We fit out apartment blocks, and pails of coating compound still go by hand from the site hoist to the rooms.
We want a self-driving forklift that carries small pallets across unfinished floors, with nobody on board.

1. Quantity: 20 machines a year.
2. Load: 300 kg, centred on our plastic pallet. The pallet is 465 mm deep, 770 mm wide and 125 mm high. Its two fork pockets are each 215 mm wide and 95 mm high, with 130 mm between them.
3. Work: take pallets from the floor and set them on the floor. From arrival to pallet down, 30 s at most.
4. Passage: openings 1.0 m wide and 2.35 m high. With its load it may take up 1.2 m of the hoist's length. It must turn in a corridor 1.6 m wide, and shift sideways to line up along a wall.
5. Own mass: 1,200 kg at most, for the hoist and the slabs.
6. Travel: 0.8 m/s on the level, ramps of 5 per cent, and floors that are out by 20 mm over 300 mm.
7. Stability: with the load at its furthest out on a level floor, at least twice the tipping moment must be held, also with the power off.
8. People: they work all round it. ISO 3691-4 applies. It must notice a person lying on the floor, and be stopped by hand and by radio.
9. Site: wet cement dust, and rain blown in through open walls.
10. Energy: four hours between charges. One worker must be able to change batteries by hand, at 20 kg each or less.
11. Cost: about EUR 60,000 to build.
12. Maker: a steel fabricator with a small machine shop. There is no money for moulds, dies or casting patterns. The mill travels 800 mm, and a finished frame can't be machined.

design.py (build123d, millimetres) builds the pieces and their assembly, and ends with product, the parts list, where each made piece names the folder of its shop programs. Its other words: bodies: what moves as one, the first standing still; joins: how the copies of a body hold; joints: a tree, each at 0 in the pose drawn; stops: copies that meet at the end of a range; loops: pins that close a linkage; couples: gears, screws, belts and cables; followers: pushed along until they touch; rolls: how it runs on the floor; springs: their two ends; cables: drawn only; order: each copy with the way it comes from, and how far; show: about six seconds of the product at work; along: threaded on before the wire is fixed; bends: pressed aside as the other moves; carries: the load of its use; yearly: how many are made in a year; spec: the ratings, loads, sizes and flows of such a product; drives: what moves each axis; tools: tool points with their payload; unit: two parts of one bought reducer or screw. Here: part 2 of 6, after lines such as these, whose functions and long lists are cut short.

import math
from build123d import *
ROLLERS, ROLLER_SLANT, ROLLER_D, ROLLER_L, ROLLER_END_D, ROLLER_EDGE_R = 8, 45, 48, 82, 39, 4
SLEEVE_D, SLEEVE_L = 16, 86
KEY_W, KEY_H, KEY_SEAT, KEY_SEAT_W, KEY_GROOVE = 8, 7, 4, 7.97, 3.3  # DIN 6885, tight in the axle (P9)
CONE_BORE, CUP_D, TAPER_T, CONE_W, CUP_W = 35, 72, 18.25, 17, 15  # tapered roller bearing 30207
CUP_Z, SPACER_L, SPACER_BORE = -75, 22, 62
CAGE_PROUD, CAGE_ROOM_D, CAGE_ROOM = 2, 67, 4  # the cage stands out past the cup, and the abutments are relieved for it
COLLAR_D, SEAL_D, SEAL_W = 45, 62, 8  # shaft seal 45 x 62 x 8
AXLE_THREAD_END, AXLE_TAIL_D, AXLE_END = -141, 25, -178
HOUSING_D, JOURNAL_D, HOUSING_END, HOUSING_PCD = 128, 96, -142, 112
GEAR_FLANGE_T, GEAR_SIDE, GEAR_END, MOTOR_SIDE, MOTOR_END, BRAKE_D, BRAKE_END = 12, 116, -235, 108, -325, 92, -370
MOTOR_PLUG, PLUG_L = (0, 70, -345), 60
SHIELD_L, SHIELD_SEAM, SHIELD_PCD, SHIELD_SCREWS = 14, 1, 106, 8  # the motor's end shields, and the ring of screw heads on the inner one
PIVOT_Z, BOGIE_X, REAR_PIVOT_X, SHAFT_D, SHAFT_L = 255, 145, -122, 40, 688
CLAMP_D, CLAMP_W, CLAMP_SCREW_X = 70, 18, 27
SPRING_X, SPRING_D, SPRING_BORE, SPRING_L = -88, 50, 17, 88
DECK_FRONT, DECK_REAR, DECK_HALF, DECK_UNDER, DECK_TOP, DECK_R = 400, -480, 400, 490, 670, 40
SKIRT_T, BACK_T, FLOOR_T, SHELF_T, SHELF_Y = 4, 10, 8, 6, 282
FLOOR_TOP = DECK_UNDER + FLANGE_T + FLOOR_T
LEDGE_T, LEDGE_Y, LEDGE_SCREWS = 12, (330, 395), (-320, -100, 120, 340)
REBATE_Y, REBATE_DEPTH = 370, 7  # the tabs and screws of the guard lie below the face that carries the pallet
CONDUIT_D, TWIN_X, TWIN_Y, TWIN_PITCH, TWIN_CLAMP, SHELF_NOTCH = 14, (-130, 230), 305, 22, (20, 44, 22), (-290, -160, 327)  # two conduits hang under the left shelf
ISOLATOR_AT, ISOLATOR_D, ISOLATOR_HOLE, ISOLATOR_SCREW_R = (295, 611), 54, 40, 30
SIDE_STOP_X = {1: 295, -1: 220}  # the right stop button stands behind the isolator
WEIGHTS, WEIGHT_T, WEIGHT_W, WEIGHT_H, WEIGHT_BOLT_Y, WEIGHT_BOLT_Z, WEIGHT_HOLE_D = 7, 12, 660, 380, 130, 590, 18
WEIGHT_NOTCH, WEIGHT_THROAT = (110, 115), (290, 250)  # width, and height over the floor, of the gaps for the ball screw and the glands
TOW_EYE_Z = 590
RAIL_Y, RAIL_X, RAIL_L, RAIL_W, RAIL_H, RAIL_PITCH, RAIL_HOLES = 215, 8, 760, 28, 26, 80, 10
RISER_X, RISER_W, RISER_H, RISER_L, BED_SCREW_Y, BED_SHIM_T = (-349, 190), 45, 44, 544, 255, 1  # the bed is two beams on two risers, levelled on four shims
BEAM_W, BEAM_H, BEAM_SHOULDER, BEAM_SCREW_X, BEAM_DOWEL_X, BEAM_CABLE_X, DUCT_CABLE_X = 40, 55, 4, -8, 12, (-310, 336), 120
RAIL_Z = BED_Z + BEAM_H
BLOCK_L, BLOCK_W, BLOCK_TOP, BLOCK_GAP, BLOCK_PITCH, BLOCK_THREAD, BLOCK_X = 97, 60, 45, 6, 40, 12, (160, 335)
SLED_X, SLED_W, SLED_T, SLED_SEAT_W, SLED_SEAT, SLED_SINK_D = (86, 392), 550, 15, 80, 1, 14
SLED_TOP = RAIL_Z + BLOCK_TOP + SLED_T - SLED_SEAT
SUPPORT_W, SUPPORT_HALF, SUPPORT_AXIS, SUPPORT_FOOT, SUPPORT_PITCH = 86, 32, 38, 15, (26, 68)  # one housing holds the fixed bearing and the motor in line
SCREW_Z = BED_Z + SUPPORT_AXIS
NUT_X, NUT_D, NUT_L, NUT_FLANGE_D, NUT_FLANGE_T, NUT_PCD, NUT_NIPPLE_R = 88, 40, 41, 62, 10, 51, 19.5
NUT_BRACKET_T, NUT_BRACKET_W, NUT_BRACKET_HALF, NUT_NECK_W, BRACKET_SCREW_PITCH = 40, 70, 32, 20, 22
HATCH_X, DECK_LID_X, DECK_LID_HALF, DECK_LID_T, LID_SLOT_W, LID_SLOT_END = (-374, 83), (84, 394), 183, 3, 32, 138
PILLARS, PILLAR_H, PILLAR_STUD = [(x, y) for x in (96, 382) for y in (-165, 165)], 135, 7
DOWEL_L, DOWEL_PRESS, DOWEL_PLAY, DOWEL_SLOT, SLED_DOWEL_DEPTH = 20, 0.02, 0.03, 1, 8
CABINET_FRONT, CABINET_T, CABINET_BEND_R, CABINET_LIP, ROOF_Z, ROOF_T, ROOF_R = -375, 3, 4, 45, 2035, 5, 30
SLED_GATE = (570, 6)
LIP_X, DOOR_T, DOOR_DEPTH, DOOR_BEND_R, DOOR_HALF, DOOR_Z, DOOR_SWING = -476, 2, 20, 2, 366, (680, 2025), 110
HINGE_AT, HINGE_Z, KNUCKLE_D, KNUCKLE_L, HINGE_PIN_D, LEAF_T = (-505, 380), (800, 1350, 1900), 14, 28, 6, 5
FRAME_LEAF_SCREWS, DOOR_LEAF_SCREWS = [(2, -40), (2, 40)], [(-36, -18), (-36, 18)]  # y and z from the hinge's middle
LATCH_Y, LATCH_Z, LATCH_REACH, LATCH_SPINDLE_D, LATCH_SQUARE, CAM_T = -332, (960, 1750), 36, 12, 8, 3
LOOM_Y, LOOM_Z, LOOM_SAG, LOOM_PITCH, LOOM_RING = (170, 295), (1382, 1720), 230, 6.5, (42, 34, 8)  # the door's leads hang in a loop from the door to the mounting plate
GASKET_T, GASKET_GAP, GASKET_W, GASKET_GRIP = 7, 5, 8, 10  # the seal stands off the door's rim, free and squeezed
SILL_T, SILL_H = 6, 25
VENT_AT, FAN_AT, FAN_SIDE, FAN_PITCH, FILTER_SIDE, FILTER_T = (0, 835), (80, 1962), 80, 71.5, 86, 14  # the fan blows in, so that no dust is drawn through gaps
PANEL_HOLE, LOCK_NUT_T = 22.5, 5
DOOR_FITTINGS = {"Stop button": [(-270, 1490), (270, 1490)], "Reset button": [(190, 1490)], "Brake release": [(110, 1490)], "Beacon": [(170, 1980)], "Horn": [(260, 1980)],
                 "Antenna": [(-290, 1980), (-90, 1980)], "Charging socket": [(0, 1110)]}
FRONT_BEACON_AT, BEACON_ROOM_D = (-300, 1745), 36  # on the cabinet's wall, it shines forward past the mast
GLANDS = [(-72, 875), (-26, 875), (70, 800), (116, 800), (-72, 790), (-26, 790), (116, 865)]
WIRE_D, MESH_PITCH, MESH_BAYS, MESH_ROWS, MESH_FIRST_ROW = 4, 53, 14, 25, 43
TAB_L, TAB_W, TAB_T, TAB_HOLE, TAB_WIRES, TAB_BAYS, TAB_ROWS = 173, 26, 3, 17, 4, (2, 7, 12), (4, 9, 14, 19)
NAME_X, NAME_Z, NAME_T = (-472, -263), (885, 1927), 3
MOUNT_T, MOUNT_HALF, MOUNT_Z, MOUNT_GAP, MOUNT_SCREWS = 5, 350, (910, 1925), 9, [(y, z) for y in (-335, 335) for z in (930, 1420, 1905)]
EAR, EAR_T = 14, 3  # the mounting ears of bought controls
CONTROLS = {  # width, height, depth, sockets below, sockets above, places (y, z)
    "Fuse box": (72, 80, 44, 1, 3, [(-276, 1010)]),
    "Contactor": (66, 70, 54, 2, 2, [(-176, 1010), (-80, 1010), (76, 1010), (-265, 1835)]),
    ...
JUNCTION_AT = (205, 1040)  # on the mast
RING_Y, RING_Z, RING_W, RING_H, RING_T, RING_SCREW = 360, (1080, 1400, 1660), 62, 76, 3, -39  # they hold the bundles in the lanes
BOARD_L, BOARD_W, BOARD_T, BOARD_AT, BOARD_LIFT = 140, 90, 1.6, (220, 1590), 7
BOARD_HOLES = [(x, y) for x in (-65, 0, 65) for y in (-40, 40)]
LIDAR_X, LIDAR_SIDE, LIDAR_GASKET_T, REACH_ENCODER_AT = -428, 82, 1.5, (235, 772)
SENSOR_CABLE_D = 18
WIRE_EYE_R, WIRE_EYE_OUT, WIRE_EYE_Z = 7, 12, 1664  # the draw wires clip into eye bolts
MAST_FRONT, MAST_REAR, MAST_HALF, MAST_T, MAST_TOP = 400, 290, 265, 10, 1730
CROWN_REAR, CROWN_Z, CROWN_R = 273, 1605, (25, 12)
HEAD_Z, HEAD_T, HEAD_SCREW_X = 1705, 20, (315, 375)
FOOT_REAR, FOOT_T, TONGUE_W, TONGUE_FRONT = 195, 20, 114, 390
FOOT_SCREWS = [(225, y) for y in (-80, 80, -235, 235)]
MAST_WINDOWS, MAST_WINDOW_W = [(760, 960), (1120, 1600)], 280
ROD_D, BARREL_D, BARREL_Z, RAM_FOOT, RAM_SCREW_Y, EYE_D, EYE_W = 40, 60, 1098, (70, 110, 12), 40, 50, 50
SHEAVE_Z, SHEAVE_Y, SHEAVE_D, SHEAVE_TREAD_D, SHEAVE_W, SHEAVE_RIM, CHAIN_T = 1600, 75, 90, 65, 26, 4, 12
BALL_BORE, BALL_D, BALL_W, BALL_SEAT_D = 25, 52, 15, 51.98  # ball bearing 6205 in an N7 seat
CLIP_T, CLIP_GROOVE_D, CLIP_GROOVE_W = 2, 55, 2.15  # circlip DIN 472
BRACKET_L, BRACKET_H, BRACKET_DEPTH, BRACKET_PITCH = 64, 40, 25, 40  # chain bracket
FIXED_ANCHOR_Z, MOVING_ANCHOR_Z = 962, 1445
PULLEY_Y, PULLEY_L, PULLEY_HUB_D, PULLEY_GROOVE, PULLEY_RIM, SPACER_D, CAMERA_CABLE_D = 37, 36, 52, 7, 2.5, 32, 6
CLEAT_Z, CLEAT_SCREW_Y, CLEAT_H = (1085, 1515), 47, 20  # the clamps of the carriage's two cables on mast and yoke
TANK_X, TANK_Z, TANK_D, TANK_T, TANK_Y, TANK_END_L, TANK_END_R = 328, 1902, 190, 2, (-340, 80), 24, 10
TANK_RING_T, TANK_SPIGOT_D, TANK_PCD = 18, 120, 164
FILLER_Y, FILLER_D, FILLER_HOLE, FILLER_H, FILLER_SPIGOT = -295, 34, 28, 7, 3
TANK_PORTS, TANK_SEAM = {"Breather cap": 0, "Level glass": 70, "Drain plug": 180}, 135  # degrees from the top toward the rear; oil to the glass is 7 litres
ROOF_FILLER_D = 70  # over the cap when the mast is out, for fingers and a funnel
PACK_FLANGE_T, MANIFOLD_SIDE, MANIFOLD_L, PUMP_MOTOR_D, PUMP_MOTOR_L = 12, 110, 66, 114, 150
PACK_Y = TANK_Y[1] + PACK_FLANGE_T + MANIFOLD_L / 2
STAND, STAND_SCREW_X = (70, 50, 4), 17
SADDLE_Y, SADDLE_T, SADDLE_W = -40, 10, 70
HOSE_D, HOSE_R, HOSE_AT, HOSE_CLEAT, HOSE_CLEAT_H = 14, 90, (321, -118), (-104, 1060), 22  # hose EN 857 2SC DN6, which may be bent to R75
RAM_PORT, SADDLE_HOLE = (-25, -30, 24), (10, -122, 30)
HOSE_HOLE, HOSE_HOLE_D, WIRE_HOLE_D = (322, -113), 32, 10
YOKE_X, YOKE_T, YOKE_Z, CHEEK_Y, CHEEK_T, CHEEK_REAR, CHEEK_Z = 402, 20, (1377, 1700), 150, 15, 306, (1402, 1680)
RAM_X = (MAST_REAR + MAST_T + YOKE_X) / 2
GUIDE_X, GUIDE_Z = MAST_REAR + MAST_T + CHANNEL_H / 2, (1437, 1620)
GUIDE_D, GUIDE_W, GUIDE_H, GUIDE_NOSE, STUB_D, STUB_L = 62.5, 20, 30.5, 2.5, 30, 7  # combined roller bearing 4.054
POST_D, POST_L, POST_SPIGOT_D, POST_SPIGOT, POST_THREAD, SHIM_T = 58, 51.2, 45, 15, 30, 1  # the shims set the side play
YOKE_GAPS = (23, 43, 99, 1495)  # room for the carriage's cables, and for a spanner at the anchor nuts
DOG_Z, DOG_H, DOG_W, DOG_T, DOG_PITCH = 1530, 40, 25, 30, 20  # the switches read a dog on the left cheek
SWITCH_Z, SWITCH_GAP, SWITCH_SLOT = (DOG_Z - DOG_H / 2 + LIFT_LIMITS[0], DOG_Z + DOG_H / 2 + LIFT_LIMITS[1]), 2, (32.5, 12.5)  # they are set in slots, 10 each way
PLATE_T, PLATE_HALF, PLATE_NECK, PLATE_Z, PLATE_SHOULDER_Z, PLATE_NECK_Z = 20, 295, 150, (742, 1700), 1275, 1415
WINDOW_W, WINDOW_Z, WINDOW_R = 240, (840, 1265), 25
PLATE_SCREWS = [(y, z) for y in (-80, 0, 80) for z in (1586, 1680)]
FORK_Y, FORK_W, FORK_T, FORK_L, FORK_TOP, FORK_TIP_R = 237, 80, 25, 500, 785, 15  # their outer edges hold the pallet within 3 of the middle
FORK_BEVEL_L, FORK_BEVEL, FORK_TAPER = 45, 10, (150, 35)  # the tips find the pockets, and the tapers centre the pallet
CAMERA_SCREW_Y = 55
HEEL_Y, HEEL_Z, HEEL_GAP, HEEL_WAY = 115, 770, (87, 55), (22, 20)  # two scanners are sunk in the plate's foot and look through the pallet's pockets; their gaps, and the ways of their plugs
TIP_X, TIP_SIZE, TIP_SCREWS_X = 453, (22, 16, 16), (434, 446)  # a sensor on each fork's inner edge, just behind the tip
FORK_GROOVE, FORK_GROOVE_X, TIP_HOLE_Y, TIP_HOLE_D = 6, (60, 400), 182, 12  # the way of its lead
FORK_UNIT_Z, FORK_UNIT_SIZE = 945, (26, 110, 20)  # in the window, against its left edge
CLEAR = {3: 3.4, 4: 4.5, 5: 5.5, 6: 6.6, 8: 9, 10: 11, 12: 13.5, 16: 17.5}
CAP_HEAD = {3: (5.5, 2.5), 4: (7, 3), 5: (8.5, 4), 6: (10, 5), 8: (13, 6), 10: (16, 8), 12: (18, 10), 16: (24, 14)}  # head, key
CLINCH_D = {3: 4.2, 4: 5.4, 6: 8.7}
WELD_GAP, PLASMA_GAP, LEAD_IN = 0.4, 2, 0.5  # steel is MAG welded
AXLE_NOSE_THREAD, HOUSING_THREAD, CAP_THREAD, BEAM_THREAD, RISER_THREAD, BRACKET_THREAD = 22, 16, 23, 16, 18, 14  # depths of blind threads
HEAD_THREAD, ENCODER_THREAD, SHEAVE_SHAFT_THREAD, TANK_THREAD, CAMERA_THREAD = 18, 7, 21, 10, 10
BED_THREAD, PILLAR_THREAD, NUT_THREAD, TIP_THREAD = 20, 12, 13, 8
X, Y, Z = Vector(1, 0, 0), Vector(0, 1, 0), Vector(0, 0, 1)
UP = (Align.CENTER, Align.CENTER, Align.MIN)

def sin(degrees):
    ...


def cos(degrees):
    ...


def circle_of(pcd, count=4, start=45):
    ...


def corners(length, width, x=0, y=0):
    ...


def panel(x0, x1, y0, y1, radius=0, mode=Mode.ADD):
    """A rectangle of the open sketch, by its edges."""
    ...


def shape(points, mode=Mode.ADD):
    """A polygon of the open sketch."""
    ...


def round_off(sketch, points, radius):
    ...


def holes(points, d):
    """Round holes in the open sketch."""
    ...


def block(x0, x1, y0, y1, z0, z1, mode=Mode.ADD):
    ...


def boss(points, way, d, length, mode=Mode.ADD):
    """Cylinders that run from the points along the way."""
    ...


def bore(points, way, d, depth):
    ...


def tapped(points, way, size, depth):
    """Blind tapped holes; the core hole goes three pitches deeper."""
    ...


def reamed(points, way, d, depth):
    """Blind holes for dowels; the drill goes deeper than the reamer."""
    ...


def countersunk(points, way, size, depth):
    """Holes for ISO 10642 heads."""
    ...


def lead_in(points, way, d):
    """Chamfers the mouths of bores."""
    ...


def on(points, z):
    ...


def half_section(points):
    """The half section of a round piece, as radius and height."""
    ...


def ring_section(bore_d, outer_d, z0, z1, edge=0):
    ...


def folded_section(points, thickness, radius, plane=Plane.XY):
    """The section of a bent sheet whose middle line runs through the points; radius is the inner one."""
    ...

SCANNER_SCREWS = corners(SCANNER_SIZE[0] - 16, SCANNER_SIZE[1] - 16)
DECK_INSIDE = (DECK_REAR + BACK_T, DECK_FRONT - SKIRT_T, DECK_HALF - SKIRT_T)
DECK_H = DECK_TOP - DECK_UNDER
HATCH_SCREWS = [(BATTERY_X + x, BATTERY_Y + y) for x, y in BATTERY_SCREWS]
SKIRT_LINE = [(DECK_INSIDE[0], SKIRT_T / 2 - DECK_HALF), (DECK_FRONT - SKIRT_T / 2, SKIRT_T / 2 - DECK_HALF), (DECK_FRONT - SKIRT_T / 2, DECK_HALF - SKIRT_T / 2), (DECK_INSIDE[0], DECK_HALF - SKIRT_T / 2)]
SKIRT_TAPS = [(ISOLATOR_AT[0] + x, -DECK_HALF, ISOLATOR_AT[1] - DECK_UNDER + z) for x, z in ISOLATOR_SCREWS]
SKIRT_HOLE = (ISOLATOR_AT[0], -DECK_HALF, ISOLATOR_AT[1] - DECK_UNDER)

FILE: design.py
def make_deck_skirt():
    with BuildPart() as skirt:
        extrude(folded_section(SKIRT_LINE, SKIRT_T, DECK_R - SKIRT_T), DECK_H, dir=Z)
        bore([SKIRT_HOLE], Y, ISOLATOR_HOLE + 0.5, SKIRT_T)
        bore(SKIRT_TAPS, Y, 4, SKIRT_T)
        for side, x in SIDE_STOP_X.items():
            bore([(x, side * DECK_HALF, SKIRT_HOLE[2])], -side * Y, PANEL_HOLE, SKIRT_T)
    return skirt.part


def make_deck_back():
    with BuildPart() as back:
        with BuildSketch():
            panel(-DECK_HALF, DECK_HALF, 0, DECK_H)
            holes([(side * WEIGHT_BOLT_Y, WEIGHT_BOLT_Z - DECK_UNDER) for side in (-1, 1)], CLEAR[16])
            holes([(0, TOW_EYE_Z - DECK_UNDER)], CLEAR[16])
        extrude(amount=BACK_T)
    return back.part


LEDGE_HOLES = [(x, (LEDGE_Y[0] + REBATE_Y) / 2) for x in LEDGE_SCREWS]
TWIN_SCREWS = [(x, TWIN_Y) for x in TWIN_X]
MESH_X, MESH_Y = CABINET_FRONT + WIRE_D / 2 + 1, DECK_HALF - WIRE_D / 2  # the first upright wire
TAB_Z = DECK_TOP + LEDGE_T - REBATE_DEPTH
TAB_SCREWS = [(MESH_X + (bay + 0.5) * MESH_PITCH, MESH_Y - TAB_HOLE) for bay in TAB_BAYS]
ROW_Y = MESH_Y - 0.8 * WIRE_D  # the level wires
WALL_TAB_SCREWS = [(ROW_Y - TAB_HOLE, DECK_TOP + MESH_FIRST_ROW + (row + 0.5) * MESH_PITCH) for row in TAB_ROWS]


def make_deck_shelf():
    _, front, half = DECK_INSIDE
    with BuildPart() as shelf:
        with BuildSketch() as outline:
            panel(CABINET_FRONT - CABINET_T, front, SHELF_Y, half)
            round_off(outline, [(front, half)], DECK_R - SKIRT_T + 1)
            panel(*SHELF_NOTCH[:2], SHELF_Y - 10, SHELF_NOTCH[2], 6, Mode.SUBTRACT)
            holes(LEDGE_HOLES, 6)
            holes(TWIN_SCREWS, CLEAR[6])
            holes(TAB_SCREWS, 5)
        extrude(amount=SHELF_T)
    return shelf.part


def make_ledge(side):
    with BuildPart() as ledge:
        with BuildSketch() as outline:
            panel(CABINET_FRONT + 5, DECK_FRONT - 1, *sorted(side * y for y in LEDGE_Y))
            round_off(outline, [(DECK_FRONT, side * LEDGE_Y[1])], DECK_R - 2)
            round_off(outline, [(DECK_FRONT, side * LEDGE_Y[0]), *((CABINET_FRONT, side * y) for y in LEDGE_Y)], 5)
            holes([(x, side * y) for x, y in TAB_SCREWS], CLEAR[5])
        extrude(amount=LEDGE_T)
        block(CABINET_FRONT, DECK_FRONT, *sorted((side * REBATE_Y, side * DECK_HALF)), LEDGE_T - REBATE_DEPTH, LEDGE_T, Mode.SUBTRACT)
        countersunk([(x, side * y, LEDGE_T) for x, y in LEDGE_HOLES], -Z, 6, LEDGE_T)
    return ledge.part


def make_ledge_left():
    return make_ledge(1)


def make_ledge_right():
    return make_ledge(-1)


RAIL_SCREWS = [(k - (RAIL_HOLES - 1) / 2) * RAIL_PITCH for k in range(RAIL_HOLES)]
BEAM_TAPS = [(x, 0, BEAM_H) for x in RAIL_SCREWS]
BEAM_FEET, BEAM_DOWELS = ([(x - RAIL_X + shift, 0, 0) for x in RISER_X] for shift in (BEAM_SCREW_X, BEAM_DOWEL_X))


def make_rail_beam():
    """The rail lies against its shoulder."""
    with BuildPart() as beam:
        Box(RAIL_L, BEAM_W, BEAM_H + BEAM_SHOULDER, align=UP)
        block(-RAIL_L / 2, RAIL_L / 2, -BEAM_W / 2, RAIL_W / 2, BEAM_H, BEAM_H + BEAM_SHOULDER, Mode.SUBTRACT)
        tapped(BEAM_TAPS, -Z, 8, BEAM_THREAD)
        tapped(BEAM_FEET, Z, 10, BED_THREAD)
        reamed(BEAM_DOWELS, Z, 8 + DOWEL_PLAY, DOWEL_L / 2 + 1)
    return beam.part


WEIGHT_HOLES = [(side * WEIGHT_BOLT_Y, WEIGHT_BOLT_Z - FLOOR_TOP) for side in (-1, 1)]


def make_counterweight():
    with BuildPart() as weight:
        with BuildSketch() as outline:
            panel(-WEIGHT_W / 2, WEIGHT_W / 2, 0, WEIGHT_H)
            panel(-WEIGHT_NOTCH[0] / 2, WEIGHT_NOTCH[0] / 2, 0, WEIGHT_NOTCH[1], mode=Mode.SUBTRACT)
            panel(-WEIGHT_THROAT[0] / 2, WEIGHT_THROAT[0] / 2, WEIGHT_THROAT[1], WEIGHT_H, mode=Mode.SUBTRACT)
            fillet(outline.vertices(), 10)
            holes(WEIGHT_HOLES, WEIGHT_HOLE_D)
            with Locations((0, WEIGHT_H - 35)), GridLocations((WEIGHT_W + WEIGHT_THROAT[0]) / 2, 0, 2, 1):
                SlotOverall(100, 28, mode=Mode.SUBTRACT)
        extrude(amount=WEIGHT_T)
    return weight.part


FIXED_SCREWS, FIXED_DOWELS = corners(*SUPPORT_PITCH), [(0, side * SUPPORT_PITCH[1] / 2) for side in (-1, 1)]
RISER_FEET, RISER_SCREWS, RISER_DOWELS = ([(x, side * y) for side in (-1, 1)] for x, y in ((0, BED_SCREW_Y), (BEAM_SCREW_X, RAIL_Y), (BEAM_DOWEL_X, RAIL_Y)))
RISER_SINK_D, RISER_SINK = 18, 11


def make_riser():
    """Its dowels keep both beams and the ball screw parallel."""
    with BuildPart() as riser:
        Box(RISER_W, RISER_L, RISER_H, align=UP)
        bore(on(RISER_FEET + RISER_SCREWS, 0), Z, CLEAR[10], RISER_H)
        bore(on(RISER_SCREWS, 0), Z, RISER_SINK_D, RISER_SINK)
        tapped(on(FIXED_SCREWS, RISER_H), -Z, 8, RISER_THREAD)
        reamed(on(RISER_DOWELS, RISER_H), -Z, 8 - DOWEL_PRESS, DOWEL_L / 2)
        reamed(on(FIXED_DOWELS, RISER_H), -Z, 6 - DOWEL_PRESS, DOWEL_L / 2)
    return riser.part


BRACKET_TOP, NUT_BORE = RAIL_Z + BLOCK_TOP - SCREW_Z, NUT_D + 0.1
NUT_SCREWS = [p for start in (-45, 0, 45) for p in circle_of(NUT_PCD, 2, start)]  # DIN 69051 form B
BRACKET_TAPS = [(0, BRACKET_TOP, (NUT_BRACKET_T + side * BRACKET_SCREW_PITCH) / 2) for side in (-1, 1)]


def make_nut_bracket():
    """Its neck runs in the slot of the deck's lid."""
    with BuildPart() as bracket:
        with BuildSketch():
            Rectangle(NUT_BRACKET_W, 2 * NUT_BRACKET_HALF)
            panel(-NUT_NECK_W / 2, NUT_NECK_W / 2, 0, BRACKET_TOP)
        extrude(amount=NUT_BRACKET_T)
        bore([(0, 0, 0)], Z, NUT_BORE, NUT_BRACKET_T)
        lead_in([(0, 0, 0)], Z, NUT_BORE)
        tapped(on(NUT_SCREWS, 0), Z, 6, NUT_THREAD)
        tapped(BRACKET_TAPS, -Y, 8, BRACKET_THREAD)
    return bracket.part


BLOCKS = [(x, side * RAIL_Y) for side in (-1, 1) for x in BLOCK_X]
SLED_SCREWS = [p for x, y in BLOCKS for p in corners(BLOCK_PITCH, BLOCK_PITCH, x, y)]
SLED_BRACKET_SCREWS = [(NUT_X + z, 0) for _, _, z in BRACKET_TAPS]
SLED_SINKS = [(SLED_SCREWS, 8.5), (SLED_BRACKET_SCREWS, 8)]  # counterbores and their depths
SLED_SEATS, SLED_DOWELS = (-RAIL_Y, 0, RAIL_Y), [(x, RAIL_Y + BLOCK_W / 2 + 3) for x in BLOCK_X]
SLED_HOLDS = corners(260, 220, sum(SLED_X) / 2)  # it is screwed down through these on the mill


def make_sled():
    """The left blocks lie against two dowels; the right ones and the nut find their places in clearance holes."""
    with BuildPart() as sled:
        with BuildSketch():
            panel(*SLED_X, -SLED_W / 2, SLED_W / 2, 10)
            holes(FOOT_SCREWS, 12)
            holes(SLED_SCREWS + SLED_BRACKET_SCREWS, CLEAR[8])
            holes(SLED_HOLDS, CLEAR[6])
        extrude(amount=SLED_T)
        for y in SLED_SEATS:
            block(*SLED_X, y - SLED_SEAT_W / 2, y + SLED_SEAT_W / 2, 0, SLED_SEAT, Mode.SUBTRACT)
        for points, depth in SLED_SINKS:
            bore(on(points, SLED_T), -Z, SLED_SINK_D, depth)
        reamed(on(SLED_DOWELS, SLED_SEAT), Z, 6 - DOWEL_PRESS, SLED_DOWEL_DEPTH)
    return sled.part


def make_deck_lid():
    """It keeps grit and spills off the reach motor and its coupling, and lifts out between the forks when the mast is in."""
    with BuildPart() as lid:
        with BuildSketch():
            panel(*DECK_LID_X, -DECK_LID_HALF, DECK_LID_HALF, 6)
            panel(DECK_LID_X[0] - 10, LID_SLOT_END, -LID_SLOT_W / 2, LID_SLOT_W / 2, 4, Mode.SUBTRACT)
            holes(PILLARS, CLEAR[6])
        extrude(amount=DECK_LID_T)
    return lid.part


def make_battery_cover():
    """With the mast out it lifts off, over a battery and the ball nut's grease nipple; turned over, it is the other cover."""
    with BuildPart() as cover:
        with BuildSketch():
            panel(*HATCH_X, LID_SLOT_W / 2, DECK_LID_HALF, 3)
            holes(HATCH_SCREWS, CLEAR[6])
        extrude(amount=DECK_LID_T)
    return cover.part


# ---------------------------------------------------------------- cabinet and guard

CABINET_H = ROOF_Z - DECK_TOP
DOOR_FACE = LIP_X - GASKET_GAP - DOOR_DEPTH
DOOR_X = DOOR_FACE + DOOR_T
CABINET_LINE = [(x, side * y) for side, turn in ((-1, 1), (1, -1))
                for x, y in [(LIP_X + CABINET_T / 2, DECK_HALF - CABINET_LIP), (LIP_X + CABINET_T / 2, DECK_HALF - CABINET_T / 2), (CABINET_FRONT - CABINET_T / 2, DECK_HALF - CABINET_T / 2)][::turn]]
FRAME_SCREWS, DOOR_SCREWS = ([(HINGE_AT[1] + y, level + z) for level in HINGE_Z for y, z in leaf] for leaf in (FRAME_LEAF_SCREWS, DOOR_LEAF_SCREWS))
SILL_HALF, SILL_Z = DECK_HALF - CABINET_LIP - WELD_GAP, (DECK_TOP + SILL_H / 2, ROOF_Z - SILL_H / 2)
ENCODER_SCREWS = [(-36, 0), (36, 0)]
CABINET_TAPS = [(REACH_ENCODER_AT[0], REACH_ENCODER_AT[1] + x) for x, _ in ENCODER_SCREWS]
GUARD_TAPS = [(side * y, z) for side in (-1, 1) for y, z in WALL_TAB_SCREWS]


def make_cabinet_shell():
    with BuildPart() as shell:
        extrude(folded_section(CABINET_LINE, CABINET_T, CABINET_BEND_R), CABINET_H, dir=Z)
        block(CABINET_FRONT - CABINET_T, CABINET_FRONT, -SLED_GATE[0] / 2, SLED_GATE[0] / 2, 0, SLED_GATE[1], Mode.SUBTRACT)
        for points, d in (([*GLANDS, FRONT_BEACON_AT], PANEL_HOLE), (MOUNT_SCREWS, CLINCH_D[6]), (CABINET_TAPS, 3), (GUARD_TAPS, 5)):
            bore([(CABINET_FRONT, y, z - DECK_TOP) for y, z in points], -X, d, CABINET_T)
        bore([(LIP_X, y, z - DECK_TOP) for y, z in FRAME_SCREWS], X, CLINCH_D[6], CABINET_T)
    return shell.part


def make_sill():
    """With the shell's lips, two sills frame the opening for the cover's gasket; seam sealer closes the gaps at their ends."""
    with BuildPart() as sill:
        with BuildSketch():
            Rectangle(2 * SILL_HALF, SILL_H)
        extrude(amount=SILL_T)
    return sill.part


LIDAR_SCREWS = corners(68, 68)
ROOF_TAPS = [(LIDAR_X + x, y) for x, y in LIDAR_SCREWS] + [(x, side * y) for side in (-1, 1) for x, y in TAB_SCREWS]


def make_roof():
    with BuildPart() as roof:
        with BuildSketch() as outline:
            panel(DECK_REAR, DECK_FRONT, -DECK_HALF, DECK_HALF)
            round_off(outline, [(DECK_FRONT, side * DECK_HALF) for side in (-1, 1)], ROOF_R)
            round_off(outline, [(DECK_REAR, side * DECK_HALF) for side in (-1, 1)], 7)
            holes([(LIDAR_X, 0)], SENSOR_CABLE_D)
            holes([(TANK_X, FILLER_Y)], ROOF_FILLER_D)
            holes(ROOF_TAPS, 5)
        extrude(amount=ROOF_T)
    return roof.part


def make_mesh_tab():
    """The wires are welded in its notches."""
    with BuildPart() as tab:
        with BuildSketch() as outline:
            panel(-TAB_L / 2, TAB_L / 2, -TAB_W, 0)
            round_off(outline, [(side * TAB_L / 2, -TAB_W) for side in (-1, 1)], 8)
            holes([((k - (TAB_WIRES - 1) / 2) * MESH_PITCH, 0) for k in range(TAB_WIRES)], WIRE_D + WELD_GAP)
            holes([(0, -TAB_HOLE)], CLEAR[5])
        extrude(amount=TAB_T)
    return tab.part


FILTER_HOLES = corners(FAN_PITCH, FAN_PITCH)
FAN_SCREWS, VENT_SCREWS = (corners(FAN_PITCH, FAN_PITCH, *p) for p in (FAN_AT, VENT_AT))
DOOR_HOLES = [([(-y, z) for y, z in DOOR_SCREWS], CLINCH_D[6]), ([p for places in DOOR_FITTINGS.values() for p in places] + [(-LATCH_Y, z) for z in LATCH_Z], PANEL_HOLE),
              ([(-LOOM_Y[0], z) for z in LOOM_Z], CLEAR[5]), (FAN_SCREWS, CLEAR[4]), (VENT_SCREWS, CLINCH_D[4]), ([FAN_AT, VENT_AT], FAN_SIDE - 4)]
DOOR_INSET = DOOR_T + DOOR_BEND_R
DOOR_FLAT = (DOOR_INSET - DOOR_HALF, DOOR_HALF - DOOR_INSET, DOOR_Z[0] + DOOR_INSET, DOOR_Z[1] - DOOR_INSET)
DOOR_LINES = [[(a + DOOR_T / 2, DOOR_T - DOOR_DEPTH), (a + DOOR_T / 2, DOOR_T / 2), (b - DOOR_T / 2, DOOR_T / 2), (b - DOOR_T / 2, DOOR_T - DOOR_DEPTH)] for a, b in ((-DOOR_HALF, DOOR_HALF), DOOR_Z)]


def make_rear_cover():
    """The cabinet's door, a shallow pan."""
    left, right, low, high = DOOR_FLAT
    with BuildPart() as cover:
        extrude(folded_section(DOOR_LINES[0], DOOR_T, DOOR_BEND_R, Plane.XZ.offset(-low)), high - low, dir=Y)
        extrude(folded_section(DOOR_LINES[1], DOOR_T, DOOR_BEND_R, Plane.YZ.offset(left)), right - left, dir=X)
        for points, d in DOOR_HOLES:
            bore(on(points, 0), Z, d, DOOR_T)
    return cover.part


def ear_holes(width, height, x=0, y=0):
    """Wide units have four screws, narrow ones two on a diagonal."""
    four = corners(width + EAR, height - EAR, x, y)
    return four if width > 100 else [four[0], four[3]]


MOUNT_TAPS = [p for w, h, *_, places in CONTROLS.values() for y, z in places for p in ear_holes(w, h, -y, z)]
RING_TAPS = [(side * (RING_Y + RING_SCREW), z) for side in (-1, 1) for z in RING_Z] + [(-LOOM_Y[1] - RING_SCREW, LOOM_Z[0])]
MOUNT_STANDOFFS = [(x - BOARD_AT[0], y + BOARD_AT[1]) for x, y in BOARD_HOLES]


def make_mounting_plate():
    """Seen from the rear: x runs toward the right side."""
    with BuildPart() as plate:
        with BuildSketch():
            panel(-MOUNT_HALF, MOUNT_HALF, *MOUNT_Z, 6)
            holes(MOUNT_SCREWS, CLEAR[6])
            holes(MOUNT_TAPS + RING_TAPS, 5)
            holes(MOUNT_STANDOFFS, CLINCH_D[3])
            holes([(-FRONT_BEACON_AT[0], FRONT_BEACON_AT[1])], BEACON_ROOM_D)
        extrude(amount=MOUNT_T)
    return plate.part


def make_name_panel():
    with BuildPart() as plate:
        with BuildSketch():
            RectangleRounded(NAME_X[1] - NAME_X[0], NAME_Z[1] - NAME_Z[0], 2)
        extrude(amount=NAME_T)
    return plate.part


def make_io_board():
    with BuildPart() as board:
        with BuildSketch():
            Rectangle(BOARD_L, BOARD_W)
            holes(BOARD_HOLES, 3.2)
        extrude(amount=BOARD_T)
    return board.part


# ---------------------------------------------------------------- mast; upright plates lie with y up from the sled

MAST_INSIDE = MAST_HALF - MAST_T
MAST_H = HEAD_Z - SLED_TOP
HEAD_SCREWS = [(x, HEAD_Z + HEAD_T / 2 - SLED_TOP) for x in HEAD_SCREW_X]
RAM_SCREWS = [(RAM_X, side * RAM_SCREW_Y) for side in (-1, 1)]
SWITCH_Y, WIRE_Y = CHEEK_Y + CHEEK_T + 0.6 * DOG_T, CHEEK_Y + CHEEK_T + WIRE_EYE_OUT
WIRE_HOLE = (GUIDE_X, -WIRE_Y)


def make_mast_foot():
    with BuildPart() as foot:
        with BuildSketch() as outline:
            panel(FOOT_REAR, MAST_REAR, -MAST_HALF, MAST_HALF)
            panel(MAST_REAR, TONGUE_FRONT, -TONGUE_W / 2, TONGUE_W / 2)
            round_off(outline, [(x, side * y) for side in (-1, 1) for x, y in ((FOOT_REAR, MAST_HALF), (TONGUE_FRONT, TONGUE_W / 2))], 10)
            holes(FOOT_SCREWS, CLEAR[12])
            holes(RAM_SCREWS, 10)
        extrude(amount=FOOT_T)
    return foot.part


def make_mast_web(side):
    top, crown = MAST_TOP - SLED_TOP, CROWN_Z - SLED_TOP
    with BuildPart() as web:
        with BuildSketch() as outline:
            shape([(MAST_REAR, 0), (MAST_FRONT, 0), (MAST_FRONT, top), (CROWN_REAR, top), (CROWN_REAR, crown + 15), (MAST_REAR, crown)])
            round_off(outline, [(CROWN_REAR, top)], CROWN_R[0])
            round_off(outline, [(MAST_FRONT, top), (CROWN_REAR, crown + 15), (MAST_REAR, crown)], CROWN_R[1])
        extrude(amount=MAST_T)
        countersunk(on(HEAD_SCREWS, MAST_T if side < 0 else 0), side * Z, 8, MAST_T)
    return web.part


def make_mast_web_right():
    return make_mast_web(-1)


def make_mast_web_left():
    return make_mast_web(1)


BRACKET_SCREWS = [(side * BRACKET_PITCH / 2, BRACKET_H / 2) for side in (-1, 1)]


def anchor_screws(z):
    return [(side * SHEAVE_Y + x, z + y) for side in (-1, 1) for x, y in BRACKET_SCREWS]


BACK_TAPS, YOKE_TAPS = anchor_screws(FIXED_ANCHOR_Z - SLED_TOP), anchor_screws(MOVING_ANCHOR_Z)
BACK_CLEATS = [(side * CLEAT_SCREW_Y, CLEAT_Z[0] - SLED_TOP) for side in (-1, 1)] + [(HOSE_CLEAT[0], HOSE_CLEAT[1] - SLED_TOP)]
YOKE_CLEATS = [(side * CLEAT_SCREW_Y, CLEAT_Z[1]) for side in (-1, 1)]
MAST_SWITCHES, BACK_EYE = [(SWITCH_Y, z - SLED_TOP) for z in SWITCH_Z], (REACH_ENCODER_AT[0], REACH_ENCODER_AT[1] - SLED_TOP)
JUNCTION_TAPS = [(JUNCTION_AT[0] - x, JUNCTION_AT[1] - SLED_TOP + y) for x, y in ear_holes(*CONTROLS["Junction box"][:2])]


def make_mast_back():
    with BuildPart() as back:
        with BuildSketch():
            panel(-MAST_INSIDE, MAST_INSIDE, 0, MAST_H)
            panel(-(TONGUE_W + PLASMA_GAP) / 2, (TONGUE_W + PLASMA_GAP) / 2, 0, FOOT_T + PLASMA_GAP / 2, mode=Mode.SUBTRACT)
            for low, high in MAST_WINDOWS:
                panel(-MAST_WINDOW_W / 2, MAST_WINDOW_W / 2, low - SLED_TOP, high - SLED_TOP, 30, Mode.SUBTRACT)
            holes(BACK_TAPS, 8)
            with Locations(*MAST_SWITCHES):
                SlotOverall(*SWITCH_SLOT, rotation=90, mode=Mode.SUBTRACT)
            holes([*JUNCTION_TAPS, *BACK_CLEATS, BACK_EYE], 5)
        extrude(amount=MAST_T)
    return back.part


STAND_SCREWS = [(TANK_X + side * STAND_SCREW_X, PACK_Y) for side in (-1, 1)]
HEAD_ENCODER_SCREWS = [(GUIDE_X + x, -WIRE_Y) for x, _ in ENCODER_SCREWS]
HEAD_EDGE_SCREWS = {side: [(x, side * MAST_INSIDE, HEAD_T / 2) for x in HEAD_SCREW_X] for side in (-1, 1)}


def make_mast_head():
    with BuildPart() as head:
        with BuildSketch():
            panel(MAST_REAR, MAST_FRONT, -MAST_INSIDE, MAST_INSIDE)
            holes(STAND_SCREWS, CLEAR[10])
            holes([HOSE_HOLE], HOSE_HOLE_D)
            holes([WIRE_HOLE], WIRE_HOLE_D)
        extrude(amount=HEAD_T)
        tapped(on(HEAD_ENCODER_SCREWS, HEAD_T), -Z, 3, ENCODER_THREAD)
        for side, points in HEAD_EDGE_SCREWS.items():
            tapped(points, -side * Y, 8, HEAD_THREAD)
    return head.part


def make_sheave():
    r, tread, seat, half, edge = SHEAVE_D / 2, SHEAVE_TREAD_D / 2, BALL_SEAT_D / 2, SHEAVE_W / 2, SHEAVE_W / 2 - SHEAVE_RIM
    with BuildPart() as sheave:
        revolve(half_section([(seat - 3, -half), (r, -half), (r, -edge), (tread, -edge), (tread, edge), (r, edge), (r, half), (seat + 1, half), (seat, half - 1), (seat, -BALL_W / 2), (seat - 3, -BALL_W / 2)]), Axis.Z)
        bore([(0, 0, BALL_W / 2)], Z, CLIP_GROOVE_D, CLIP_GROOVE_W)
    return sheave.part


SHEAVE_SPACER_L = SHEAVE_Y - BALL_W / 2 - EYE_W / 2
SHEAVE_SHAFT_HALF = SHEAVE_Y + BALL_W / 2 - 0.5  # short, so that the screws clamp rings and spacers against the eye


def make_sheave_shaft():
    r, end = BALL_BORE / 2, SHEAVE_SHAFT_HALF
    with BuildPart() as shaft:
        revolve(half_section([(0, -end), (r - 1, -end), (r, 1 - end), (r, end - 1), (r - 1, end), (0, end)]), Axis.Z)
        for side in (-1, 1):
            tapped([(0, 0, side * end)], -side * Z, 10, SHEAVE_SHAFT_THREAD)
    return shaft.part


def make_sheave_spacer():
    with BuildPart() as spacer:
        revolve(ring_section(BALL_BORE + 0.5, SPACER_D, 0, SHEAVE_SPACER_L), Axis.Z)
    return spacer.part


PULLEY_BORE, PULLEY_TREAD_D = SPACER_D + 0.3, SHEAVE_TREAD_D + CHAIN_T - CAMERA_CABLE_D  # the cable runs on the chains' radius
PULLEY_START = EYE_W / 2 + 0.5
PULLEY_GROOVE_Z = PULLEY_Y - PULLEY_START - PULLEY_GROOVE / 2

def make_cable_pulley():
    """It turns on a sheave spacer."""
    r, hub, tread, low, high = SHEAVE_D / 2, PULLEY_HUB_D / 2, PULLEY_TREAD_D / 2, PULLEY_GROOVE_Z, PULLEY_GROOVE_Z + PULLEY_GROOVE
    with BuildPart() as pulley:
        revolve(half_section([(PULLEY_BORE / 2, 0), (hub, 0), (hub, low - PULLEY_RIM), (r, low - PULLEY_RIM), (r, low), (tread, low), (tread, high), (r, high), (r, high + PULLEY_RIM),
                              (hub, high + PULLEY_RIM), (hub, PULLEY_L), (PULLEY_BORE / 2, PULLEY_L)]), Axis.Z)
    return pulley.part


def make_chain_bracket():
    with BuildPart() as bracket:
        block(-BRACKET_L / 2, BRACKET_L / 2, 0, BRACKET_H, 0, BRACKET_DEPTH)
        bore(on(BRACKET_SCREWS, 0), Z, CLEAR[8], BRACKET_DEPTH)
        bore([(0, 0, BRACKET_DEPTH / 2)], Y, CLEAR[12], BRACKET_H)
    return bracket.part


# ---------------------------------------------------------------- oil tank; z runs from the power pack's flange to the closed end

TANK_L = TANK_Y[1] - TANK_Y[0]
TANK_SCREWS = circle_of(TANK_PCD, 4, 60)  # a key passes the valve and the pressure port
TANK_SHELL_Z = (TANK_RING_T - 5, TANK_L - TANK_END_L)
FILLER_Z = TANK_Y[1] - FILLER_Y


def make_tank_shell():
    with BuildPart() as shell:
        revolve(ring_section(TANK_D - 2 * TANK_T, TANK_D, *TANK_SHELL_Z), Axis.Z)
        for angle in TANK_PORTS.values():
            bore([(0, 0, FILLER_Z)], (-sin(angle), cos(angle), 0), FILLER_HOLE, TANK_D)
    return shell.part


def make_tank_end():
    r = TANK_D / 2
    with BuildPart() as end:
        with BuildSketch(Plane.XZ) as section:
            shape([(0, 0), (r, 0), (r, TANK_END_L), (r - TANK_T, TANK_END_L), (r - TANK_T, TANK_T), (0, TANK_T)])
            round_off(section, [(r, 0)], TANK_END_R)
            round_off(section, [(r - TANK_T, TANK_T)], TANK_END_R - TANK_T)
        revolve(axis=Axis.Z)
    return end.part


def make_tank_ring():
    r, seat, hole = TANK_D / 2, TANK_D / 2 - TANK_T - WELD_GAP, (TANK_SPIGOT_D + 0.1) / 2
    with BuildPart() as ring:
        revolve(half_section([(hole + 1, 0), (r, 0), (r, TANK_SHELL_Z[0]), (seat, TANK_SHELL_Z[0]), (seat, TANK_RING_T), (hole, TANK_RING_T), (hole, 2)]), Axis.Z)
        tapped(on(TANK_SCREWS, 0), Z, 6, TANK_THREAD)
    return ring.part


def make_filler_neck():
    r, spigot = FILLER_D / 2, FILLER_HOLE / 2 - WELD_GAP
    with BuildPart() as neck:
        revolve(half_section([(8, -FILLER_SPIGOT), (spigot, -FILLER_SPIGOT), (spigot, 0), (r, 0), (r, FILLER_H), (8, FILLER_H)]), Axis.Z)
    return neck.part


STAND_H = TANK_Z - MANIFOLD_SIDE / 2 - HEAD_Z - HEAD_T


def make_pack_stand():
    with BuildPart() as stand:
        with BuildSketch():
            RectangleRounded(*STAND[:2], 2 * STAND[2])
            RectangleRounded(STAND[0] - 2 * STAND[2], STAND[1] - 2 * STAND[2], STAND[2], mode=Mode.SUBTRACT)
        extrude(amount=STAND_H)
    return stand.part


def make_tank_saddle():
    """The pressure hose passes its hole."""
    with BuildPart() as saddle:
        with BuildSketch():
            panel(-SADDLE_W / 2, SADDLE_W / 2, HEAD_Z + HEAD_T - TANK_Z, -TANK_D / 4)
            holes([(0, 0)], TANK_D + 0.2)
            holes([SADDLE_HOLE[:2]], SADDLE_HOLE[2])
        extrude(amount=SADDLE_T)
    return saddle.part


# ---------------------------------------------------------------- carriage; y runs up from the floor


def make_yoke():
    """It holds the carriage plate so far out that the plate's foot, with its scanners and leads, passes the deck under load."""
    inner, slot, outer, top = YOKE_GAPS
    with BuildPart() as yoke:
        with BuildSketch():
            panel(-PLATE_NECK, PLATE_NECK, *YOKE_Z, 5)
            for side in (-1, 1):
                panel(*sorted((side * inner, side * outer)), YOKE_Z[0] - 10, MOVING_ANCHOR_Z - 1, 5, Mode.SUBTRACT)
                panel(*sorted((side * inner, side * slot)), YOKE_Z[0], top, 5, Mode.SUBTRACT)
            holes(YOKE_CLEATS, 5)
            holes(PLATE_SCREWS, 12)
            holes(YOKE_TAPS, 8)
        extrude(amount=YOKE_T)
    return yoke.part


GUIDES, POST_BORE, CHEEK_EYE = [(GUIDE_X, z) for z in GUIDE_Z], POST_SPIGOT_D + 0.04, (GUIDE_X, WIRE_EYE_Z)
DOG_SCREWS = [(0, side * DOG_PITCH / 2) for side in (-1, 1)]
CHEEK_TAPS = [(CHEEK_REAR + DOG_W / 2, DOG_Z + z) for _, z in DOG_SCREWS]


def make_cheek():
    with BuildPart() as cheek:
        with BuildSketch():
            panel(CHEEK_REAR, YOKE_X + YOKE_T / 2, *CHEEK_Z, 3)
            holes(GUIDES, POST_BORE)
            holes([CHEEK_EYE], 5)
            holes(CHEEK_TAPS, 6)
        extrude(amount=CHEEK_T)
    return cheek.part


def make_switch_dog():
    with BuildPart() as dog:
        Box(DOG_W, DOG_H, DOG_T, align=UP)
        bore(on(DOG_SCREWS, 0), Z, CLEAR[6], DOG_T)
    return dog.part


def make_guide_post():
    """z runs outward from its shoulder; the bearing's pin is welded into the recess."""
    r, spigot, recess = POST_D / 2, POST_SPIGOT_D / 2, STUB_D / 2 + 0.05
    with BuildPart() as post:
        revolve(half_section([(0, -POST_SPIGOT), (spigot - 1, -POST_SPIGOT), (spigot, 1 - POST_SPIGOT), (spigot, 0), (r, 0), (r, POST_L), (recess + 1, POST_L), (recess, POST_L - 1),
                              (recess, POST_L - STUB_L - 1), (0, POST_L - STUB_L - 1)]), Axis.Z)
        bore([(0, 0, -POST_SPIGOT)], Z, 16, POST_THREAD)
        bore([(0, 0, POST_L)], -Z, 14, POST_L + POST_SPIGOT)
    return post.part


CAMERA_SCREWS = [(side * CAMERA_SCREW_Y, WINDOW_Z[0], PLATE_T / 2) for side in (-1, 1)]
FORK_UNIT_SCREWS = [(-EAR / 2 - 3, side * (FORK_UNIT_SIZE[1] - EAR) / 2) for side in (-1, 1)]
PLATE_TAPS = [(side * HEEL_Y + y, HEEL_Z + z) for side in (-1, 1) for z, y in SCANNER_SCREWS] + [(WINDOW_W / 2 - x, FORK_UNIT_Z + z) for x, z in FORK_UNIT_SCREWS]
TIP_HOLES = [(side * TIP_HOLE_Y, FORK_TOP - FORK_T / 2) for side in (-1, 1)]
TIP_TAPS = [(x, -FORK_W / 2, FORK_T / 2) for x in TIP_SCREWS_X]


def make_carriage_plate():
    half = [(PLATE_HALF, PLATE_Z[0]), (PLATE_HALF, PLATE_SHOULDER_Z), (PLATE_NECK, PLATE_NECK_Z), (PLATE_NECK, PLATE_Z[1])]
    with BuildPart() as plate:
        with BuildSketch() as outline:
            shape(half + [(-x, y) for x, y in reversed(half)])
            round_off(outline, [(side * x, y) for side in (-1, 1) for x, y in half[1:3]], 60)
            round_off(outline, [(side * x, y) for side in (-1, 1) for x, y in half[::3]], 15)
            panel(-WINDOW_W / 2, WINDOW_W / 2, *WINDOW_Z, WINDOW_R, Mode.SUBTRACT)
            with Locations(*[(side * FORK_Y, FORK_TOP - (FORK_T - PLASMA_GAP) / 2) for side in (-1, 1)]):
                Rectangle(FORK_W + PLASMA_GAP, FORK_T + PLASMA_GAP, mode=Mode.SUBTRACT)
            for side in (-1, 1):
                panel(side * HEEL_Y - HEEL_GAP[0] / 2, side * HEEL_Y + HEEL_GAP[0] / 2, PLATE_Z[0] - 10, HEEL_Z + HEEL_GAP[1] / 2, 6, Mode.SUBTRACT)
                panel(*sorted((side * HEEL_WAY[0], side * HEEL_Y)), HEEL_Z - HEEL_WAY[1] / 2, HEEL_Z + HEEL_WAY[1] / 2, 6, Mode.SUBTRACT)
            holes(PLATE_SCREWS, CLEAR[12])
            holes(PLATE_TAPS, 5)
            holes(TIP_HOLES, TIP_HOLE_D)
        extrude(amount=PLATE_T)
        tapped(CAMERA_SCREWS, -Y, 5, CAMERA_THREAD)
    return plate.part


def fork_outline():
    half, knee, toe = FORK_W / 2, (FORK_L - FORK_TAPER[0], FORK_W / 2), (FORK_L, FORK_W / 2 - FORK_TAPER[1])
    with BuildSketch() as outline:
        shape([(0, -half), (FORK_L, -half), toe, knee, (0, half)])
        round_off(outline, [(FORK_L, -half), toe], FORK_TIP_R)
        round_off(outline, [knee], 100)
    return outline.sketch


def make_fork():
    """The outer edge, at +y, tapers to the tip, which is bevelled above and below; turned over, it is the other fork."""
    with BuildPart() as fork:
        extrude(fork_outline(), FORK_T, dir=Z)
        for z, side in ((FORK_T, 1), (0, -1)):
            split(bisect_by=Plane((FORK_L - FORK_BEVEL_L, 0, z), z_dir=(sin(FORK_BEVEL), 0, side * cos(FORK_BEVEL))), keep=Keep.BOTTOM)
        with BuildSketch(Plane((sum(FORK_GROOVE_X) / 2, -FORK_W / 2, FORK_T / 2), x_dir=X, z_dir=Y)):
            SlotOverall(FORK_GROOVE_X[1] - FORK_GROOVE_X[0], FORK_GROOVE)
        extrude(amount=FORK_GROOVE, mode=Mode.SUBTRACT)
        tapped(TIP_TAPS, Y, 4, TIP_THREAD)
    return fork.part


# ---------------------------------------------------------------- bought parts, by their outsides


def hexagon(across_flats, z):
    with BuildSketch(Plane.XY.offset(z)) as outline:
        RegularPolygon(across_flats / 2, 6, major_radius=False)
    return outline.sketch


def make_cap_screw(size, length):
    head, key = CAP_HEAD[size]
    with BuildPart() as screw:
        revolve(half_section([(0, -length), (size / 2 - 0.5, -length), (size / 2, 0.5 - length), (size / 2, 0), (head / 2, 0), (head / 2, 0.9 * size), (head / 2 - 0.09 * size, size), (0, size)]), Axis.Z)
        extrude(hexagon(key, size), -0.55 * size, mode=Mode.SUBTRACT)
    return screw.part


def make_countersunk_screw(size, length):
    with BuildPart() as screw:
        revolve(half_section([(0, -length), (size / 2 - 0.8, -length), (size / 2, 0.8 - length), (size / 2, -0.62 * size), (1.12 * size, 0), (0, 0)]), Axis.Z)
        extrude(hexagon(0.6 * size, 0), -0.44 * size, mode=Mode.SUBTRACT)
    return screw.part


def make_button_screw(size, length):
    head, height = 0.875 * size, 0.55 * size
    with BuildPart() as screw:
        with BuildSketch(Plane.XZ):
            with BuildLine():
                Polyline((0.4 * head, height), (0, height), (0, -length), (size / 2, -length), (size / 2, 0), (head, 0), (head, 0.15 * height))
                RadiusArc((head, 0.15 * height), (0.4 * head, height), -head)
            make_face()
        revolve(axis=Axis.Z)
        extrude(hexagon(0.62 * size, height), -0.6 * height, mode=Mode.SUBTRACT)
    return screw.part


def make_nut(size, across_flats, height, insert=0):
    with BuildPart() as nut:
        extrude(hexagon(across_flats, 0), height)
        if insert:
            boss([(0, 0, height)], Z, across_flats - 1.5, insert)
        bore([(0, 0, 0)], Z, size, height + insert)
    return nut.part


def make_ring(bore_d, outer_d, height):
    with BuildPart() as ring:
        revolve(ring_section(bore_d, outer_d, 0, height), Axis.Z)
    return ring.part


def make_roller():
    """The barrel's outline follows the wheel's circle; the wheel drops 0.6 between two rollers."""
    half, r, end = ROLLER_L / 2, ROLLER_D / 2, ROLLER_END_D / 2
    with BuildPart() as roller:
        with BuildSketch(Plane.XZ) as section:
            with BuildLine():
                ThreePointArc((end, -half), (r, 0), (end, half))
                Polyline((end, half), (SLEEVE_D / 2 + 0.03, half), (SLEEVE_D / 2 + 0.03, -half), (end, -half))
            make_face()
            round_off(section, [(end, half), (end, -half)], ROLLER_EDGE_R)
        revolve(axis=Axis.Z)
    return roller.part


def make_roller_sleeve():
    half, r, face = SLEEVE_L / 2, SLEEVE_D / 2, ROLLER_L / 2 + 0.1
    with BuildPart() as sleeve:
        revolve(half_section([(4.1, -half), (r + 2, -half), (r + 2, -face), (r, -face), (r, face), (r + 2, face), (r + 2, half), (4.1, half)]), Axis.Z)
    return sleeve.part


def make_key(length):
    with BuildPart() as key:
        with BuildSketch():
            SlotOverall(length, KEY_W)
        extrude(amount=KEY_H)
    return key.part


def make_bearing_cone():
    """With its rollers and cage; the large face lies on z = 0."""
    cage = CUP_W - TAPER_T + CAGE_PROUD
    with BuildPart() as cone:
        revolve(half_section([(CONE_BORE / 2, 0), (27, 0), (27, cage), (31.5, cage), (31.5, CUP_W - TAPER_T), (28, -CONE_W), (CONE_BORE / 2, -CONE_W)]), Axis.Z)
    return cone.part


def make_bearing_cup():
    with BuildPart() as cup:
        revolve(half_section([(31.53, CUP_W - TAPER_T), (CUP_D / 2, CUP_W - TAPER_T), (CUP_D / 2, -TAPER_T), (27.7, -TAPER_T), (28.03, -CONE_W)]), Axis.Z)
    return cup.part


def make_shaft_seal():
    lip, r = COLLAR_D / 2, SEAL_D / 2
    with BuildPart() as seal:
        revolve(half_section([(r, 0), (r, SEAL_W), (lip, SEAL_W), (lip, SEAL_W - 1), (lip + 1, SEAL_W - 2), (lip, 2), (lip, 1), (lip + 2.5, 1), (lip + 2.5, SEAL_W - 2), (r - 2, SEAL_W - 2), (r - 2, 0)]), Axis.Z)
    return seal.part


def make_axle_nut():
    with BuildPart() as nut:
        with BuildSketch():
            Circle(26)
            holes([(0, 0)], CONE_BORE)
            with PolarLocations(26, 4):
                Rectangle(4, 5, mode=Mode.SUBTRACT)
        extrude(amount=8)
    return nut.part


def make_gearmotor():
    """Planetary gearbox, servo motor, brake and encoder; the spigot closes the bearing seat."""
    back = HOUSING_END - GEAR_FLANGE_T
    with BuildPart() as case:
        boss([(0, 0, back)], Z, HOUSING_D, GEAR_FLANGE_T)
        boss([(0, 0, HOUSING_END)], Z, CUP_D - 0.05, CUP_Z - 2 * CUP_W - SPACER_L - HOUSING_END)
        for side, start, end in ((GEAR_SIDE, back, GEAR_END), (MOTOR_SIDE, GEAR_END, MOTOR_END)):
            with BuildSketch(Plane.XY.offset(end)):
                Rectangle(side, side)
                Circle(HOUSING_D / 2 - 1, mode=Mode.INTERSECT)
                with PolarLocations(HOUSING_PCD / 2 + 10, 4, 45):
                    SlotCenterToCenter(20, 19, mode=Mode.SUBTRACT)
            extrude(amount=start - end)
        boss([(0, 0, BRAKE_END)], Z, BRAKE_D, MOTOR_END - BRAKE_END)
        fillet(case.edges().sort_by(Axis.Z)[0], 6)
        with BuildSketch(*[Plane.XY.offset(z) for z in (MOTOR_END + SHIELD_L, GEAR_END - SHIELD_L)]):
            Circle(HOUSING_D / 2)
            Rectangle(MOTOR_SIDE - 2 * SHIELD_SEAM, MOTOR_SIDE - 2 * SHIELD_SEAM, mode=Mode.SUBTRACT)
        extrude(amount=SHIELD_SEAM, mode=Mode.SUBTRACT)
        heads, (head, key) = circle_of(SHIELD_PCD, SHIELD_SCREWS, 180 / SHIELD_SCREWS), CAP_HEAD[4]
        with BuildSketch(Plane.XY.offset(MOTOR_END)):
            with Locations(*heads):
                Circle(head / 2)
                RegularPolygon(key / 2, 6, major_radius=False, mode=Mode.SUBTRACT)
        extrude(amount=-4)
        boss([MOTOR_PLUG], -Y, 26, 30)
        bore([(0, 0, HOUSING_END)], Z, CAGE_ROOM_D, 20)
        bore([(0, 0, HOUSING_END)], -Z, 40.06, 42)
        bore(on(circle_of(HOUSING_PCD), back), Z, CLEAR[8], GEAR_FLANGE_T)
    return case.part


def make_gearmotor_output():
    with BuildPart() as output:
        revolve(ring_section(AXLE_TAIL_D, 40, HOUSING_END - 42, HOUSING_END), Axis.Z)
        block(0, AXLE_TAIL_D / 2 + KEY_GROOVE, -KEY_W / 2, KEY_W / 2, HOUSING_END - 42, HOUSING_END, Mode.SUBTRACT)
    return output.part


def make_shaft_collar():
    with BuildPart() as collar:
        revolve(ring_section(SHAFT_D, CLAMP_D, 0, CLAMP_W, 1), Axis.Z)
        block(0, CLAMP_D, -0.75, 0.75, 0, CLAMP_W, Mode.SUBTRACT)
        bore([(CLAMP_SCREW_X, 8, CLAMP_W / 2)], Y, 11, CLAMP_D)
        bore([(CLAMP_SCREW_X, 0, CLAMP_W / 2)], Y, CLEAR[6], CLAMP_D)
        bore([(CLAMP_SCREW_X, 0, CLAMP_W / 2)], -Y, 6, CLAMP_D)
    return collar.part


def make_arm_spring():
    """530 N/mm, 12 longer when free; drawn a little into its rocker, on which it presses with 6.4 kN."""
    return make_ring(SPRING_BORE, SPRING_D, SPRING_L + 0.3)
